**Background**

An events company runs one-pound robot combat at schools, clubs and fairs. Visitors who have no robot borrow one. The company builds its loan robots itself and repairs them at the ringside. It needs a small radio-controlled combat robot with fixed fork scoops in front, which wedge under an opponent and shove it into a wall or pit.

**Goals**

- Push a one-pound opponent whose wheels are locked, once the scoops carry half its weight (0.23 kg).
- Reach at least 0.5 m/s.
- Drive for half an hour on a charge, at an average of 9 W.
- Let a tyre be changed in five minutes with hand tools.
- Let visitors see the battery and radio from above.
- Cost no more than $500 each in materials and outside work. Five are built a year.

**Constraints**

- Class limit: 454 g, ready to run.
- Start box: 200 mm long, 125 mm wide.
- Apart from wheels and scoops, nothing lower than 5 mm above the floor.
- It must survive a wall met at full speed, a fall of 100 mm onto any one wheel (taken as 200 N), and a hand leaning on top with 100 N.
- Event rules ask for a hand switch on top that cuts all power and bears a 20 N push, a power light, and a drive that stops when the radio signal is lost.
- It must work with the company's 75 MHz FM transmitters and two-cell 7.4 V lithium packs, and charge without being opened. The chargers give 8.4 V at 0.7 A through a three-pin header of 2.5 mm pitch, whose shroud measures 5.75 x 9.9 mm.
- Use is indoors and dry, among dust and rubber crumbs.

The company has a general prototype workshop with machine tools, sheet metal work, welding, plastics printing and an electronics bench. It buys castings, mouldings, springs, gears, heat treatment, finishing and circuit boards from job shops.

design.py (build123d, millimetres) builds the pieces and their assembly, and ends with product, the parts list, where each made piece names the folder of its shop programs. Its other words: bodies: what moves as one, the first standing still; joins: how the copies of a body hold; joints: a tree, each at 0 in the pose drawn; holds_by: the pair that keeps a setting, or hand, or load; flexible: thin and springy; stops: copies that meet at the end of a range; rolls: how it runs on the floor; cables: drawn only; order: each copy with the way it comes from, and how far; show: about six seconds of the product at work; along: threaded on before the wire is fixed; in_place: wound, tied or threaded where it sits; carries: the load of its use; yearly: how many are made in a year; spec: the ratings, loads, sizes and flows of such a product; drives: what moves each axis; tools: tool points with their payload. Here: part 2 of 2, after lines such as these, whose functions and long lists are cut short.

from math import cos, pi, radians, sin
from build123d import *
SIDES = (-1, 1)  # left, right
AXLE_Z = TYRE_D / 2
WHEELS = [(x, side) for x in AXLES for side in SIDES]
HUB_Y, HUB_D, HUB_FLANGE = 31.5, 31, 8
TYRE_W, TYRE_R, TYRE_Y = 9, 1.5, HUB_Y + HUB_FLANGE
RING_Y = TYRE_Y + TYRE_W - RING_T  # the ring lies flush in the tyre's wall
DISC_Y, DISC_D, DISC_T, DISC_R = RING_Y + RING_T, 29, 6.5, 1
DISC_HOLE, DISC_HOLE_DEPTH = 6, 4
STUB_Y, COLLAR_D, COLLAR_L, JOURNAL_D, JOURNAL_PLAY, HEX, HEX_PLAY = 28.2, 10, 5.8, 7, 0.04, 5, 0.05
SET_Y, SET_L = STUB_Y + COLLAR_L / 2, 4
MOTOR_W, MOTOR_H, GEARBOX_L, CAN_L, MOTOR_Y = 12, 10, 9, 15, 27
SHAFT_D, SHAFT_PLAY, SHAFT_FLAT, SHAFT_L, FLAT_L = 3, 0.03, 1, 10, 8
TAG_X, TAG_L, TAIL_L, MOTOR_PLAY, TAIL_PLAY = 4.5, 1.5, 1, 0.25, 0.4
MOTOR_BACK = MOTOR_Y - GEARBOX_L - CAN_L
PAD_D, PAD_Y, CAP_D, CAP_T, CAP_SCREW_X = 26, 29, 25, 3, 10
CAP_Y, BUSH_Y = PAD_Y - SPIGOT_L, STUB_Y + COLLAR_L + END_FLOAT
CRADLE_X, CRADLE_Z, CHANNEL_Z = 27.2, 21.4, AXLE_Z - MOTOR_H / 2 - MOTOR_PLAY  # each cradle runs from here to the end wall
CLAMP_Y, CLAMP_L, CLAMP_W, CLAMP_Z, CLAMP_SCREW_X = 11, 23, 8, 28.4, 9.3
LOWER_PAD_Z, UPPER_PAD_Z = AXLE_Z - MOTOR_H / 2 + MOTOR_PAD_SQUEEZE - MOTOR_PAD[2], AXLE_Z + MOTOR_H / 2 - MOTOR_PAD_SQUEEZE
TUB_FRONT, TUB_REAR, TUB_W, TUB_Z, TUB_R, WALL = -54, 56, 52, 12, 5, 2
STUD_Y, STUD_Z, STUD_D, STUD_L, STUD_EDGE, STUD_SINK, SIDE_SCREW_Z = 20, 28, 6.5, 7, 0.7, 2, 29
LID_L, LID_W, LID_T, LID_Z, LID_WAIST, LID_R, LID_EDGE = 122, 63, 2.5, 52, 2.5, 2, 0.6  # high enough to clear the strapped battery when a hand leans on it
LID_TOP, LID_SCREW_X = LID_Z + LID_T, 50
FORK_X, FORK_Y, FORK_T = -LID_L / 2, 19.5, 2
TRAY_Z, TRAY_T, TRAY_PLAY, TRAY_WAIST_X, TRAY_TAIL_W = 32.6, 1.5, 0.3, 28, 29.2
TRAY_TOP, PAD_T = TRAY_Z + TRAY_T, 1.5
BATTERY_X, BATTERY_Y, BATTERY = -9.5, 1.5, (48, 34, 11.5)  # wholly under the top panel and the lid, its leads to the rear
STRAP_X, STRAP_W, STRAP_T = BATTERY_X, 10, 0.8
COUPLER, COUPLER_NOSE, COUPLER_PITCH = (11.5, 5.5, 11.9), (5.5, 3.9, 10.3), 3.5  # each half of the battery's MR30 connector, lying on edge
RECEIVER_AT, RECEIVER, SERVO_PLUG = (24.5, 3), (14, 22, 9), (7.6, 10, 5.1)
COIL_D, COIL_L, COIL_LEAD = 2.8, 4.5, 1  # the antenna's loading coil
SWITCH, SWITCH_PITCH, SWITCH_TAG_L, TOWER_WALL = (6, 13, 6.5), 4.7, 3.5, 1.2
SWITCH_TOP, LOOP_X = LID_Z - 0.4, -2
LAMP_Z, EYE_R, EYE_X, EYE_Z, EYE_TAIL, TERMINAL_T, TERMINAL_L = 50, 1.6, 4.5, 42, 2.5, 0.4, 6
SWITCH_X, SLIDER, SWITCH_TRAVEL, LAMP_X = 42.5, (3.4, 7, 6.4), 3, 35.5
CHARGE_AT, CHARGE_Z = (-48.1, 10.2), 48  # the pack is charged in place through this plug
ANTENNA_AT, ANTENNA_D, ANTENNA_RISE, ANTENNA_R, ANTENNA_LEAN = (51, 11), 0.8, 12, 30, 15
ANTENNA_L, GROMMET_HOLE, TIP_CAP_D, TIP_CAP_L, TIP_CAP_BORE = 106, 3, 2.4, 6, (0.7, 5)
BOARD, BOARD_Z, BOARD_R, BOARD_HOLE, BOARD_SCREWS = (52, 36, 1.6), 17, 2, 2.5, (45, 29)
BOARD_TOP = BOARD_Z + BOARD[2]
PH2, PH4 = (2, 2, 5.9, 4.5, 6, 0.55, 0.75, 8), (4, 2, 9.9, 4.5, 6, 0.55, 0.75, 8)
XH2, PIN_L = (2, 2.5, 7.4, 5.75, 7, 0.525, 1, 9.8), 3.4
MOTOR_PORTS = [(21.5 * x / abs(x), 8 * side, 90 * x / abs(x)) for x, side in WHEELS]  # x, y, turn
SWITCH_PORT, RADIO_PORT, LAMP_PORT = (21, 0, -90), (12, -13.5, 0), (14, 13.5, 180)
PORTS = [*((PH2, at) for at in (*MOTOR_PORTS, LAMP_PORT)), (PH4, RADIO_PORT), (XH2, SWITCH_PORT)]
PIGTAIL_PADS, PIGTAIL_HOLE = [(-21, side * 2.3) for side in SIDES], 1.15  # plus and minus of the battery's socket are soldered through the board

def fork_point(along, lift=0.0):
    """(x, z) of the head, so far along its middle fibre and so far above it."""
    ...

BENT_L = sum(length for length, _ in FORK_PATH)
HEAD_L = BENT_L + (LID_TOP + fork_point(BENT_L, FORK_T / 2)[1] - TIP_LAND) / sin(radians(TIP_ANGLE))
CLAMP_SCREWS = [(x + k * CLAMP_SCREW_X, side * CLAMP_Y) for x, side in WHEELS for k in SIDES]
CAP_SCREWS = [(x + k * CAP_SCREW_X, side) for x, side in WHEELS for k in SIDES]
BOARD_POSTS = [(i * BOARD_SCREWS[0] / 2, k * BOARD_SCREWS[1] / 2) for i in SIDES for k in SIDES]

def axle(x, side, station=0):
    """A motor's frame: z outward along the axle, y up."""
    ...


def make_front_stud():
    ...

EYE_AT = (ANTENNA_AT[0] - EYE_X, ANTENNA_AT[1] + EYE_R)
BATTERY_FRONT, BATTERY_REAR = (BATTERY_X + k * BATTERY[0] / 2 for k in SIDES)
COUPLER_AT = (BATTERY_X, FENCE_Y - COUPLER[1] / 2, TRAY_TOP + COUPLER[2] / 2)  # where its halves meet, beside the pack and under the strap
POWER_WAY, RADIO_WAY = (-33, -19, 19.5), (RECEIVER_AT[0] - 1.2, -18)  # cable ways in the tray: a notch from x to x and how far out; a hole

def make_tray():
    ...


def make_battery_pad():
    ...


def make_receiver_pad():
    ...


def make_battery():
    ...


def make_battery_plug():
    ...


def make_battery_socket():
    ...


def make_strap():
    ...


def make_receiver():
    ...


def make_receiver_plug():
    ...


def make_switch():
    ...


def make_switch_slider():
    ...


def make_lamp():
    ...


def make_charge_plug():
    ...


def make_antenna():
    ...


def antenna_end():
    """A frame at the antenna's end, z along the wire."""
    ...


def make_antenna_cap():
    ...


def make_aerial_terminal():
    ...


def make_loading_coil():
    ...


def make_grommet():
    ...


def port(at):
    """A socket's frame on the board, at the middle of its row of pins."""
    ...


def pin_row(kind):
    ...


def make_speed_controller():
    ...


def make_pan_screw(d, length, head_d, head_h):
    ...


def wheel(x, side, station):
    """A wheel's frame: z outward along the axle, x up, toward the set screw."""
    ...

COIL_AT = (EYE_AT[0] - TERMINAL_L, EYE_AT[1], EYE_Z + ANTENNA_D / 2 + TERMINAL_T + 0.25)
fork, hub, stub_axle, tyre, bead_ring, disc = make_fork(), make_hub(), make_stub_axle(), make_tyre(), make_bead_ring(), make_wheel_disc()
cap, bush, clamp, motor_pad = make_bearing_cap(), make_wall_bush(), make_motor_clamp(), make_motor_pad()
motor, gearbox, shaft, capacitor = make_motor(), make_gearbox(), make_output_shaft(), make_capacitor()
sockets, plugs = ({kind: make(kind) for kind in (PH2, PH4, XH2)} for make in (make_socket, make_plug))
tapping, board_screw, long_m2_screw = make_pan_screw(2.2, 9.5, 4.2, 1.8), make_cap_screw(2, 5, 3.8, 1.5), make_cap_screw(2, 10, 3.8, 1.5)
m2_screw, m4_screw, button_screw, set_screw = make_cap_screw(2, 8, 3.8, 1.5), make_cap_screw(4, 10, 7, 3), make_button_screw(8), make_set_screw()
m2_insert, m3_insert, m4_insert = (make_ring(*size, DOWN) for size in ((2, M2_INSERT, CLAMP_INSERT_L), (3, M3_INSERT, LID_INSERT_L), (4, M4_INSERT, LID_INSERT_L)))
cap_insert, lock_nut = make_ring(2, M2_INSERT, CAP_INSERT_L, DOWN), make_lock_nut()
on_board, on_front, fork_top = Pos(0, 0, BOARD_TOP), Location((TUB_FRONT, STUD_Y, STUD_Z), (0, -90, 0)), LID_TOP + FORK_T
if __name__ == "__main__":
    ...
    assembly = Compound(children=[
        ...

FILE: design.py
        *[axle(x, s, MOTOR_Y) * gearbox for x, s in WHEELS],  # Gearbox
        *[wheel(x, s, MOTOR_Y) * shaft for x, s in WHEELS],  # Output shaft
        *[axle(x, s, MOTOR_BACK - 1) * capacitor for x, s in WHEELS],  # Motor capacitor
        *[Location((x, s * CLAMP_Y, CRADLE_Z)) * clamp for x, s in WHEELS],  # Motor clamp
        *[Location((x, s * CLAMP_Y, z)) * motor_pad for z in (UPPER_PAD_Z, LOWER_PAD_Z) for x, s in WHEELS],  # Motor pad
        *[Location((x, y, CRADLE_Z)) * m2_insert for x, y in CLAMP_SCREWS],  # Clamp insert
        *[Location((x, y, CLAMP_Z)) * long_m2_screw for x, y in CLAMP_SCREWS],  # Clamp screw
        *[axle(x, s, CAP_Y) * cap for x, s in WHEELS],  # Bearing cap
        *[axle(x, s, BUSH_Y) * bush for x, s in WHEELS],  # Wall bush
        *[axle(x, s, PAD_Y) * cap_insert for x, s in CAP_SCREWS],  # Cap insert
        *[axle(x, s, PAD_Y + CAP_T) * m2_screw for x, s in CAP_SCREWS],  # Cap screw
        *[wheel(x, s, HUB_Y) * hub for x, s in WHEELS],  # Hub
        *[wheel(x, s, STUB_Y) * stub_axle for x, s in WHEELS],  # Stub axle
        *[wheel(x, s, SET_Y) * Location((SHAFT_FLAT + SET_L, 0, 0), (0, 90, 0)) * set_screw for x, s in WHEELS],  # Set screw
        *[wheel(x, s, TYRE_Y) * tyre for x, s in WHEELS],  # Tyre
        *[wheel(x, s, RING_Y) * bead_ring for x, s in WHEELS],  # Bead ring
        *[wheel(x, s, DISC_Y) * disc for x, s in WHEELS],  # Wheel disc
        *[wheel(x, s, DISC_Y + DISC_T - DISC_HOLE_DEPTH) * button_screw for x, s in WHEELS],  # Disc screw
        Location((0, 0, BOARD_Z)) * make_speed_controller(),  # Speed controller-1
        *[Location((x, y, BOARD_Z)) * m2_insert for x, y in BOARD_POSTS],  # Board insert
        *[Location((x, y, BOARD_TOP)) * board_screw for x, y in BOARD_POSTS],  # Board screw
        *[on_board * port(at) * sockets[kind] for kind, at in PORTS if kind == PH2],  # Small socket
        *[on_board * port(at) * plugs[kind] for kind, at in PORTS if kind == PH2],  # Small plug
        on_board * port(SWITCH_PORT) * sockets[XH2],  # Power socket-1
        on_board * port(SWITCH_PORT) * plugs[XH2],  # Power plug-1
        on_board * port(RADIO_PORT) * sockets[PH4],  # Signal socket-1
        on_board * port(RADIO_PORT) * plugs[PH4],  # Signal plug-1
        Location((0, 0, TRAY_Z)) * make_tray(),  # Tray-1
        *[Location((0, s * TUB_W / 2, SIDE_SCREW_Z), (-90 * s, 0, 0)) * tapping for s in SIDES],  # Side screw
        on_front * make_front_stud(),  # Front stud-1
        on_front * Pos(0, 0, STUD_L - STUD_SINK) * make_pan_screw(2.2, 13, 4.2, 1.8),  # Stud screw-1
        Location((BATTERY_X, BATTERY_Y, TRAY_TOP)) * make_battery_pad(),  # Battery pad-1
        Location((BATTERY_X, BATTERY_Y, TRAY_TOP + PAD_T)) * make_battery(),  # Battery-1
        Location(COUPLER_AT) * make_battery_plug(),  # Battery plug-1
        Location(COUPLER_AT) * make_battery_socket(),  # Battery socket-1
        Location((STRAP_X, 0, TRAY_Z)) * make_strap(),  # Battery strap-1
        Location((*CHARGE_AT, CHARGE_Z)) * make_charge_plug(),  # Charge plug-1
        Location((*RECEIVER_AT, TRAY_TOP)) * make_receiver_pad(),  # Receiver pad-1
        Location((*RECEIVER_AT, TRAY_TOP + PAD_T)) * make_receiver(),  # Receiver-1
        Location((RECEIVER_AT[0], RECEIVER_AT[1] - RECEIVER[1] / 2 + 4, TRAY_TOP + PAD_T + RECEIVER[2] / 2)) * make_receiver_plug(),  # Receiver plug-1
        Location((SWITCH_X, 0, SWITCH_TOP)) * make_switch(),  # Main switch-1
        Location((SWITCH_X, -SWITCH_TRAVEL / 2, SWITCH_TOP - 1.5)) * make_switch_slider(),  # Switch slider-1
        Location((LAMP_X, 0, LAMP_Z)) * make_lamp(),  # Power lamp-1
        Location((*ANTENNA_AT, EYE_Z)) * make_antenna(),  # Antenna-1
        Location((*EYE_AT, EYE_Z + ANTENNA_D / 2)) * make_aerial_terminal(),  # Aerial terminal-1
        Location((*EYE_AT, EYE_Z + ANTENNA_D / 2 + TERMINAL_T)) * tapping,  # Antenna screw-1
        Location(COIL_AT, (0, 90, 0)) * make_loading_coil(),  # Loading coil-1
        antenna_end() * make_antenna_cap(),  # Antenna cap-1
        Location((*ANTENNA_AT, LID_Z)) * make_grommet(),  # Grommet-1
    ])

# ---------------------------------------------------------------- the product
WHEEL_NAMES = ["front left wheel", "front right wheel", "rear left wheel", "rear right wheel"]
EACH_WHEEL = [(n, name, x, side) for n, (name, (x, side)) in enumerate(zip(WHEEL_NAMES, WHEELS), 1)]
GEARMOTOR = "N20 gear motor 6 V, brushed, high-power winding (1.6 A stalled), 100:1, 310 rpm, 3 mm D shaft 10 long"
MAIN_SWITCH = "slide switch SPDT 4 A 30 V DC, detented"
ABOVE, BELOW, FORWARD, REARWARD = [0, 0, 1], [0, 0, -1], [-1, 0, 0], [1, 0, 0]


def copies(name, count):
    return [f"{name}-{n}" for n in range(1, count + 1)]


def put(names, way, travel):
    return {"put": names, "from": way, "travel": travel}


def lead(d, colour, *points):
    """A wire on the chassis through (place, heading) points."""
    return {"d": d, "finish": f"{colour} plastic", "through": [["chassis", list(p), list(way)] for p, way in points]}


def plug_pin(kind, at, pin):
    """Where the wire of that pin enters its plug."""
    return tuple((port(at) * Pos(pin_row(kind)[pin][0], -kind[5], BOARD_TOP + kind[7])).position)


def motor_leads(x, side, at):
    """Red goes from the tag on the motor's own +x to pin 1, so all four motor units are alike and each side's pair turns the same way."""
    inward, out = -x / abs(x), []
    for pin, colour in enumerate(("red", "black")):
        end, hand = plug_pin(PH2, at, pin), side * (2 * pin - 1)
        tag_x, y = x + hand * TAG_X, side * (2.6 if hand == inward else 4.4)
        out.append(lead(0.9, colour, ((tag_x + 0.7 * hand, side * 2, AXLE_Z), ABOVE), ((tag_x + inward * 5, y + side * 1.4, 28.6), (inward, side * 0.2, 0.1)),
                        ((end[0] - inward * 3.2, end[1] - side * 0.8, end[2] + 3.2), (inward, side * 0.3, 0)), (end, BELOW)))
    return out


def service_loop(out, back, low):
    """Slack that lets the tray be laid beside the tub: forward under the tray at (y, z), down through a half turn, and back along another y."""
    y, z = out
    return [((LOOP_X + 10, y, z), (-1, 0, 0)), ((LOOP_X, y, z), (-1, 0, 0)),
            ((LOOP_X - ((z - low) ** 2 + (y - back) ** 2) ** 0.5 / 2, (y + back) / 2, (z + low) / 2), (0, back - y, low - z)), ((LOOP_X, back, low), (1, 0, 0))]


def coupler_pin(end, row):
    """Where a wire meets the battery connector's front (-1) or rear (1) end. Rows from below: minus (-1), thermistor, plus."""
    return COUPLER_AT[0] + end * COUPLER[0], COUPLER_AT[1], COUPLER_AT[2] + row * COUPLER_PITCH


def battery_leads():
    """From the pack's rear end round to its plug; from the socket through a loop of slack, under the lid, to the controller."""
    out, r, lane = [], 4.4, COUPLER_AT[1]
    for row, colour, d in ((1, "red", 1.2), (0, "yellow", 0.8), (-1, "black", 1.2)):
        z = coupler_pin(1, row)[2] + 1
        out.append(lead(d, colour, ((BATTERY_REAR, lane + 2 * r, z), REARWARD), ((BATTERY_REAR + r, lane + r, z), (0, -1, 0)), ((BATTERY_REAR, lane, z), FORWARD),
                        (coupler_pin(1, row), FORWARD)))
    for pad, (row, colour, y, x) in zip(PIGTAIL_PADS, ((1, "red", -22.6, -20.3), (-1, "black", -21.2, -21.7))):
        top, low = 44, 35.4
        out.append(lead(1.2, colour, (coupler_pin(-1, row), FORWARD), ((-42, y, top), FORWARD), ((-42 - (top - low) / 2, y, (top + low) / 2), BELOW), ((-42, y, low), REARWARD),
                        ((-35, y, low), REARWARD), ((x - 4.6, y, 31.2), (1, 0, -0.2)), ((x, y + 4.6, 31), (0, 1, 0)),
                        ((x, pad[1] - 4, 31), (0, 1, 0)), ((x, pad[1], 27), BELOW), ((*pad, BOARD_TOP), BELOW)))
    return out


def charge_leads():
    """Plus comes from the main switch's third tag, so the plug is dead while the robot is on. Thermistor and minus come from the battery's socket."""
    x, y = CHARGE_AT
    out = [lead(0.8, "red", ((SWITCH_X, SWITCH_PITCH, SWITCH_TOP - SWITCH[2] - SWITCH_TAG_L), BELOW), ((SWITCH_X, SWITCH_PITCH, TRAY_TOP), BELOW),
                ((SWITCH_X - 3.5, SWITCH_PITCH + 1.5, 31), (-1, 0.8, 0)), ((TRAY_WAIST_X, 14.2, 31.2), FORWARD), ((x + 12, 14.2, 31.2), FORWARD),
                ((x + 3, y + XH2[1], 31.2), FORWARD), ((x, y + XH2[1], TRAY_TOP + 0.2), ABOVE), ((x, y + XH2[1], CHARGE_Z), ABOVE))]
    for row, colour, z in ((0, "yellow", 39.5), (-1, "black", 38)):
        pin = y + row * XH2[1]
        out.append(lead(0.8, colour, (coupler_pin(-1, row), FORWARD), ((-38.5, -18.4, z), FORWARD), ((-42.5, -14, z), (0, 1, 0)), ((-39.5, pin - 5, z), (0, 1, 0)),
                        ((x + 4, pin, z), FORWARD), ((x, pin, CHARGE_Z), ABOVE)))
    return out


def switch_leads():
    out = []
    for pin, (y, lane) in enumerate(((0, -3), (-SWITCH_PITCH, -SWITCH_PITCH))):
        end = plug_pin(XH2, SWITCH_PORT, pin)
        out.append(lead(1.2, "red", ((SWITCH_X, y, SWITCH_TOP - SWITCH[2] - SWITCH_TAG_L), BELOW), ((SWITCH_X, y, TRAY_TOP), BELOW), ((SWITCH_X - 4, y, 30), (-1, 0, 0)),
                        ((TRAY_WAIST_X, lane, 31.4), (-1, 0, 0)), *service_loop((lane, 31.4), end[1], 23.5), ((end[0] - 3.6, end[1], end[2] + 3.6), (1, 0, 0)), (end, BELOW)))
    return out


def lamp_leads():
    out = []
    for pin, colour in enumerate(("red", "black")):
        end, y = plug_pin(PH2, LAMP_PORT, pin), 0.8 - 1.6 * pin
        out.append(lead(0.7, colour, ((LAMP_X, 1.25 * y, LAMP_Z - 4), BELOW), ((LAMP_X, y, TRAY_TOP), BELOW), ((LAMP_X - 2.6, y + 1.2, 31.4), (-1, 0.5, 0)),
                        *service_loop((9 + y, 31.6), 12 - y, 25.5), ((end[0] - 2.5, end[1] - 1.5, end[2] + 3), (1, 0.6, 0)), (end, BELOW)))
    return out


def radio_leads():
    y, z = RECEIVER_AT[1] - RECEIVER[1] / 2 + 4 - SERVO_PLUG[1], TRAY_TOP + PAD_T + RECEIVER[2] / 2
    out = []
    for pin, (colour, dx, dz) in enumerate((("red", 0, -1.27), ("black", -2.54, -1.27), ("white", 2.54, -1.27), ("yellow", 2.54, 1.27))):
        end, x, way = plug_pin(PH4, RADIO_PORT, pin), RECEIVER_AT[0] + dx, (min(RECEIVER_AT[0] + dx, RADIO_WAY[0] + 2.8), RADIO_WAY[1] - 0.5 * dz)
        out.append(lead(0.8, colour, ((x, y, z + dz), (0, -1, 0)), ((*way, TRAY_TOP), BELOW), ((way[0] - 2.6, way[1] + 1.6, 31.3), (-1, 0.6, 0)),
                        *service_loop((-7.5 - pin, 31.6), pin - 13.5, 25), ((end[0] - 2.5, end[1] + 1.8, end[2] + 3.1), (1, -0.7, 0)), (end, BELOW)))
    aerial, coil = (RECEIVER_AT[0] + RECEIVER[0] / 2, *COIL_AT[1:]), (COIL_AT[0] - COIL_L - 2 * COIL_LEAD, *COIL_AT[1:])
    return [*out, lead(0.7, "black", (aerial, REARWARD), (coil, REARWARD))]


def drive_steps(n, side):
    out = [0, side, 0]
    return [{"group": f"motor {n}", "steps": [{"put": [f"Motor-{n}", f"Gearbox-{n}", f"Output shaft-{n}"]}, put([f"Motor capacitor-{n}"], ABOVE, 10),
                                             put([f"Stub axle-{n}"], out, 15), put([f"Set screw-{n}"], ABOVE, 10)]},
            put([f"@motor {n}"], out, 40),
            {"group": f"cap {n}", "steps": [{"put": [f"Bearing cap-{n}"]}, put([f"Wall bush-{n}"], [0, -side, 0], 20)]},
            put([f"@cap {n}"], out, 25), put([f"Cap screw-{2 * n - 1}", f"Cap screw-{2 * n}"], out, 25),
            {"group": f"clamp {n}", "steps": [{"put": [f"Motor clamp-{n}"]}, put([f"Motor pad-{n}"], BELOW, 10)]}, put([f"@clamp {n}"], ABOVE, 35)]


def wheel_steps(n, side):
    out = [0, side, 0]
    return [{"group": f"wheel {n}", "steps": [{"put": [f"Hub-{n}"]}, put([f"Tyre-{n}"], out, 20)]},
            put([f"@wheel {n}"], out, 25), *(put([f"{name}-{n}"], out, 20) for name in ("Bead ring", "Wheel disc", "Disc screw"))]


INSERTS = [*copies("Clamp insert", 8), *copies("Board insert", 4), *copies("Lid insert", 2), *copies("Handle insert", 2)]
CAP_INSERTS = dict(zip(copies("Cap insert", 8), CAP_SCREWS))
LOWER_PADS = copies("Motor pad", 8)[4:]
SOCKETS = [*copies("Small socket", 5), "Power socket-1", "Signal socket-1"]
PLUGS = [name.replace("socket", "plug") for name in SOCKETS]

product = {
    "name": "Antweight combat robot with two fork scoops",
    "yearly": 5,
    "pieces": {
        "Tub": {"folder": "tub", "material": "PETG", "finish": "black plastic"},
        "Lid": {"folder": "lid", "material": "ABS", "finish": "black plastic"},
        "Top panel": {"folder": "top_panel", "material": "PC", "finish": "#58726f plastic"},
        "Fork": {"folder": "fork", "material": "stainless steel 420", "finish": "stainless steel"},
        "Hub": {"folder": "hub", "material": "acetal (POM)", "finish": "#9c1f30 plastic"},
        "Stub axle": {"folder": "stub_axle", "material": "free-cutting steel 11SMnPb30", "finish": "blackened steel"},
        "Tyre": {"folder": "tyre", "material": "rubber NR", "finish": "black rubber"},
        "Bead ring": {"folder": "bead_ring", "material": "brass C260", "finish": "brass"},
        "Wheel disc": {"folder": "wheel_disc", "material": "aluminium 6061-T6", "finish": "#666860 anodised aluminium"},
        "Bearing cap": {"folder": "bearing_cap", "material": "aluminium 6061-T6", "finish": "#1a1a1c anodised aluminium"},
        "Front stud": {"folder": "front_stud", "material": "aluminium 6061-T6", "finish": "#8a8c84 anodised aluminium"},
        "Motor clamp": {"folder": "motor_clamp", "material": "PA12", "finish": "white plastic"},
        "Motor pad": {"folder": "motor_pad", "material": "foam", "finish": "dark grey foam"},
        "Tray": {"folder": "tray", "material": "PA12", "finish": "black plastic"},
        "Battery pad": {"folder": "battery_pad", "material": "foam", "finish": "dark grey foam"},
        "Receiver pad": {"folder": "receiver_pad", "material": "foam", "finish": "dark grey foam"},
        "Antenna": {"folder": "antenna", "material": "stainless spring steel 301", "finish": "blackened steel", "flexible": True},
        "Speed controller": {"folder": "speed_controller", "material": "FR4", "finish": "green plastic"},
        "Motor": {"bought": GEARMOTOR, "material": "steel", "finish": "steel", "grams": 5.5},
        "Gearbox": {"bought": GEARMOTOR, "material": "brass", "finish": "brass", "grams": 3.2},
        "Output shaft": {"bought": GEARMOTOR, "material": "steel", "finish": "steel", "grams": 0.7},
        "Motor capacitor": {"bought": "ceramic capacitor 100 nF 50 V, leaded", "finish": "#d89a30 plastic", "grams": 0.1},
        "Wall bush": {"bought": "sintered bronze bush 7 x 10 x 10, oil-filled", "material": "sintered bronze", "finish": "bronze", "grams": 2.6},
        "Battery": {"bought": "LiPo battery pack 2S 7.4 V 730 mAh, 10 A, three leads, with built-in protection and balancing board and 10k thermistor", "finish": "#17191c plastic", "grams": 40},
        "Battery plug": {"bought": "MR30 connector, 3 poles, female, 15 A", "material": "PA6", "finish": "yellow plastic", "grams": 1.3},
        "Battery socket": {"bought": "MR30 connector, 3 poles, male, 15 A", "material": "PA6", "finish": "yellow plastic", "grams": 1.2},
        "Battery strap": {"bought": "hook-and-loop strap 10 x 140", "material": "fabric", "finish": "red fabric", "flexible": True, "grams": 0.8},
        "Charge plug": {"bought": "JST XH plug XHP-3, 3 A", "material": "PA6", "finish": "#efe9c4 plastic", "grams": 0.4},
        "Receiver": {"bought": "micro radio receiver 75 MHz FM, 4 channels, 5 V 10 mA, with crystal", "finish": "#2b3f78 plastic", "grams": 6},
        "Receiver plug": {"bought": "servo plug, 2 x 3 pins at 2.54", "material": "PA6", "finish": "black plastic", "grams": 0.5},
        "Main switch": {"bought": MAIN_SWITCH, "finish": "steel", "grams": 1.6},
        "Switch slider": {"bought": MAIN_SWITCH, "finish": "white plastic", "grams": 0.2},
        "Power lamp": {"bought": "LED 3", "finish": "#8fb8e8 plastic"},
        "Grommet": {"bought": "rubber grommet for a 3 mm hole, bore 1", "material": "rubber", "finish": "black rubber", "grams": 0.05},
        "Antenna cap": {"bought": "rubber end cap for 0.8 mm wire", "material": "rubber", "finish": "black rubber", "grams": 0.03},
        "Aerial terminal": {"bought": "solder tag M2, tinned", "material": "brass", "finish": "steel", "grams": 0.06},
        "Loading coil": {"bought": "axial RF choke 2.2 uH", "finish": "#4f9a78 plastic", "grams": 0.1},
        "Small socket": {"bought": "JST PH socket B2B-PH-K, 2 A", "material": "PA6", "finish": "white plastic", "grams": 0.15},
        "Small plug": {"bought": "JST PH plug PHR-2, 2 A", "material": "PA6", "finish": "white plastic", "grams": 0.1},
        "Power socket": {"bought": "JST XH socket B2B-XH-A, 3 A", "material": "PA6", "finish": "white plastic", "grams": 0.25},
        "Power plug": {"bought": "JST XH plug XHP-2, 3 A", "material": "PA6", "finish": "white plastic", "grams": 0.2},
        "Signal socket": {"bought": "JST PH socket B4B-PH-K, 2 A", "material": "PA6", "finish": "white plastic", "grams": 0.25},
        "Signal plug": {"bought": "JST PH plug PHR-4, 2 A", "material": "PA6", "finish": "white plastic", "grams": 0.2},
        # Set screws and disc screws go in with medium threadlocker, and screws in inserts have a nylon patch; both are listed plain
        "Handle screw": {"bought": "ISO4762 M4x10", "finish": "stainless steel"},
        "Handle insert": {"bought": "INSERT M4x5"},
        "Neck screw": {"bought": "ISO4762 M2x10", "finish": "stainless steel"},
        "Neck nut": {"bought": "ISO10511 M2", "finish": "stainless steel"},
        "Front lid screw": {"bought": "ISO7380 M3x8", "finish": "blackened steel"},
        "Rear lid screw": {"bought": "ISO7380 M3x8", "finish": "stainless steel"},
        "Lid insert": {"bought": "INSERT M3x5"},
        "Clamp insert": {"bought": "INSERT M2x3"},
        "Clamp screw": {"bought": "ISO4762 M2x10"},
        "Cap insert": {"bought": "INSERT M2x4"},
        "Cap screw": {"bought": "ISO4762 M2x8"},
        "Set screw": {"bought": "ISO4026 M3x4"},
        "Disc screw": {"bought": "ISO7380 M3x8", "finish": "blackened steel"},
        "Board insert": {"bought": "INSERT M2x3"},
        "Board screw": {"bought": "ISO4762 M2x5"},
        "Side screw": {"bought": "TAPPING 2.2x9.5", "finish": "blackened steel"},
        "Stud screw": {"bought": "TAPPING 2.2x13"},
        "Antenna screw": {"bought": "TAPPING 2.2x9.5"},
    },
    "bodies": {
        "chassis": ["Tub-1"],
        **{name: [f"{piece}-{n}" for piece in ("Output shaft", "Stub axle", "Hub", "Set screw", "Tyre", "Bead ring", "Wheel disc", "Disc screw")] for n, name, _, _ in EACH_WHEEL},
        "slider": ["Switch slider-1"],
    },
    "joins": [
        # The tyre is stretched on, and clamped sideways by the bead ring
        *([f"{a}-{n}", f"{b}-{n}", how] for n in range(1, 5) for a, b, how in (
            ("Tyre", "Hub", "press"), ("Wall bush", "Bearing cap", "press"),
            ("Motor capacitor", "Motor", "solder"), ("Motor pad", "Motor clamp", "glue"))),
        *([name, "Tub-1", "glue"] for name in LOWER_PADS),
        *([name, "Tub-1", "press"] for name in (*INSERTS, *CAP_INSERTS)),  # knurled, and melted in
        *([name, "Speed controller-1", "solder"] for name in SOCKETS),
        *([plug, socket, "press"] for plug, socket in zip(PLUGS, SOCKETS)), ["Receiver plug-1", "Receiver-1", "press"],  # plugged in
        ["Battery plug-1", "Battery socket-1", "press"], ["Loading coil-1", "Aerial terminal-1", "solder"],
        *(["Battery strap-1", name, "tie"] for name in ("Battery-1", "Battery socket-1", "Tray-1")),  # drawn tight and closed on itself
        ["Battery pad-1", "Tray-1", "glue"], ["Receiver pad-1", "Tray-1", "glue"], ["Receiver-1", "Receiver pad-1", "glue"],
        ["Main switch-1", "Tray-1", "glue"], ["Power lamp-1", "Tray-1", "glue"],
        ["Grommet-1", "Lid-1", "snap"], ["Antenna cap-1", "Antenna-1", "press"],  # the cap guards the wire's end, and is pulled off to lift the lid
    ],
    "joints": [
        *({"name": name, "type": "hinge", "on": "chassis", "moves": name, "at": [x, side * (TYRE_Y + TYRE_W / 2), AXLE_Z], "axis": [0, -1, 0]} for _, name, x, side in EACH_WHEEL),
        {"name": "main switch", "type": "slide", "on": "chassis", "moves": "slider", "at": [SWITCH_X, 0, LID_Z], "axis": [0, 1, 0], "range": [0, SWITCH_TRAVEL],
         "holds_by": ["Switch slider-1", "Main switch-1"]},
    ],
    "stops": [{"joint": "main switch", "at": at, "between": ["Switch slider-1", "Main switch-1"]} for at in (0, SWITCH_TRAVEL)],
    # At a duty of 0.8 the motors get 6 V and the wheels run free at 310 rpm, 0.62 m/s. A quarter of the 0.167 N m stall is the lasting rating.
    # The controller limits each side to 1.4 A, which gives 0.067 N m at both its wheels, and cuts a side that is held there for a second.
    # With a grip of 0.8 a front tyre slips at 0.020 N m empty, at 0.028 with the rated load on the tines, most of which their tips pass to the floor,
    # and at about 0.04 if that load rides up the forks. The stub axle and its bush carry the wheel; the motor's shaft carries only torque.
    "drives": [{"joint": name, "by": [f"Gearbox-{n}", f"Output shaft-{n}"], "rated": 0.042, "peak": 0.067, "speed": 1860} for n, name, _, _ in EACH_WHEEL],
    "rolls": {"along": [-1, 0, 0], "wheels": [[name, f"Tyre-{n}"] for n, name, _, _ in EACH_WHEEL]},
    # Rails: 7.4 V, 2.8 A at most, from the battery through its connector and pigtail to J1, fuse F1 (3 A) and the main switch (J2), which stops everything;
    #        5 V, 30 mA, from regulator U2 for the mixer U1, the receiver (J7) and the power lamp (J8).
    # Motors, on two leads each: front left (J3) and rear left (J5) on bridge Q1 to Q6 with shunt R16, front right (J4) and rear right (J6) on Q7 to Q12 with R17.
    # Charging, 8.4 V and 0.7 A with the lid on: charge plug, main switch in its off position, F1, battery. The charger reads the pack's thermistor on the middle pin.
    # Receiver: throttle and steering pulses to U1 (J7). Its aerial lead goes through the loading coil, which tunes the whip's 2 pF to 75 MHz,
    # to a tag screwed onto the antenna's bare eye. No brakes, encoders or fans.
    "cables": [*(wire for (x, side), at in zip(WHEELS, MOTOR_PORTS) for wire in motor_leads(x, side, at)),
               *battery_leads(), *charge_leads(), *switch_leads(), *lamp_leads(), *radio_leads()],
    "order": [
        {"put": ["Tub-1"]},
        put([*INSERTS, *LOWER_PADS], ABOVE, 40),
        *(put([name for name, (_, s) in CAP_INSERTS.items() if s == side], [0, side, 0], 10) for side in SIDES),
        *(step for n, _, _, side in EACH_WHEEL for step in drive_steps(n, side)),
        put(copies("Clamp screw", 8), ABOVE, 40),
        {"group": "controller", "steps": [{"put": ["Speed controller-1"]}, put(SOCKETS, ABOVE, 10)]},  # with the battery's pigtail
        put(["@controller"], ABOVE, 40), put(copies("Board screw", 4), ABOVE, 40),
        put(PLUGS, ABOVE, 35),  # each hangs on its leads; those of the tray go in while it lies beside the tub
        {"group": "tray", "steps": [
            {"put": ["Tray-1"]}, put(["Battery pad-1", "Receiver pad-1"], ABOVE, 20), put(["Receiver-1"], ABOVE, 20), put(["Receiver plug-1"], [0, -1, 0], 25),
            put(["Main switch-1", "Switch slider-1"], ABOVE, 20), put(["Power lamp-1", "Antenna-1"], ABOVE, 20), put(["Charge plug-1"], FORWARD, 10),
            put(["Aerial terminal-1"], ABOVE, 20), put(["Loading coil-1"], ABOVE, 20), put(["Antenna screw-1"], ABOVE, 20)]},
        put(["@tray"], ABOVE, 30),
        put(["Side screw-1"], [0, -1, 0], 15), put(["Side screw-2"], [0, 1, 0], 15), put(["Front stud-1"], [-1, 0, 0], 10), put(["Stud screw-1"], [-1, 0, 0], 20),
        *(step for n, _, _, side in EACH_WHEEL for step in wheel_steps(n, side)),
        # The battery goes in last. Its connector is joined in the hand, above the tub, and then strapped down beside it.
        {"group": "connector", "steps": [{"put": ["Battery socket-1"]}, put(["Battery plug-1"], REARWARD, 10)]},
        put(["Battery-1"], ABOVE, 25), put(["@connector"], ABOVE, 25), {"put": ["Battery strap-1"], "in_place": "tied"},
        {"group": "lid", "steps": [{"put": ["Lid-1"]}, put(["Grommet-1", "Top panel-1"], ABOVE, 10)]},
        {"put": ["@lid"], "path": [[0, 0, 6], [0, (ANTENNA_L + 8) * sin(radians(ANTENNA_LEAN)), (ANTENNA_L + 8) * cos(radians(ANTENNA_LEAN))]]},
        put(copies("Fork", 2), ABOVE, 20),
        put([*copies("Handle screw", 2), *copies("Neck screw", 2), "Front lid screw-1", "Rear lid screw-1"], ABOVE, 20), put(copies("Neck nut", 2), BELOW, 10),
        put(["Antenna cap-1"], [0, sin(radians(ANTENNA_LEAN)), cos(radians(ANTENNA_LEAN))], 10),
    ],
    "show": [
        {"move": {"main switch": SWITCH_TRAVEL}, "seconds": 0.3}, {"move": {"main switch": 0}, "seconds": 0.3}, {"light": True, "seconds": 0.3},
        {"move": {"roll": -60}, "seconds": 1}, {"move": {"roll": 150}, "seconds": 1.6}, {"move": {"roll": 110}, "seconds": 0.6},
        {"move": {"roll": 170}, "seconds": 0.6}, {"move": {"roll": 0}, "seconds": 1.5},
    ],
    "tools": [{"on": f"Fork-{n}", "at": [FORK_X + fork_point(BENT_L)[0], side * FORK_Y, LID_TOP + fork_point(BENT_L, FORK_T / 2)[1]], "payload_kg": 0.115} for n, side in enumerate(SIDES, 1)],
    "carries": [{"on": copies("Fork", 2), "newtons": 2.3}],  # half of an opponent of equal mass
    # The mass is an estimate from a budget of the parts; the class allows 454 g.
    "spec": {"grams": 428, "size": [182, 110, None], "volts": 7.4, "watts": 9, "run_hours": 0.5,
             # A wall met at full speed, a flick under a fork, a landing from 100 mm, a hand leaning on the lid, a finger on the switch
             "loads": [*({"on": f"Fork-{n}", "newtons": 37, "way": way, "at": [FORK_X + fork_point(HEAD_L - 3)[0], side * FORK_Y, 1]}
                         for way in (REARWARD, ABOVE) for n, side in enumerate(SIDES, 1)),
                       *({"on": f"Tyre-{n}", "newtons": 200, "way": ABOVE, "at": [x, side * (TYRE_Y + TYRE_W / 2), 0]} for n, _, x, side in EACH_WHEEL),
                       {"on": "Lid-1", "newtons": 100, "way": BELOW}, {"on": "Main switch-1", "newtons": 20, "way": BELOW}]},
}
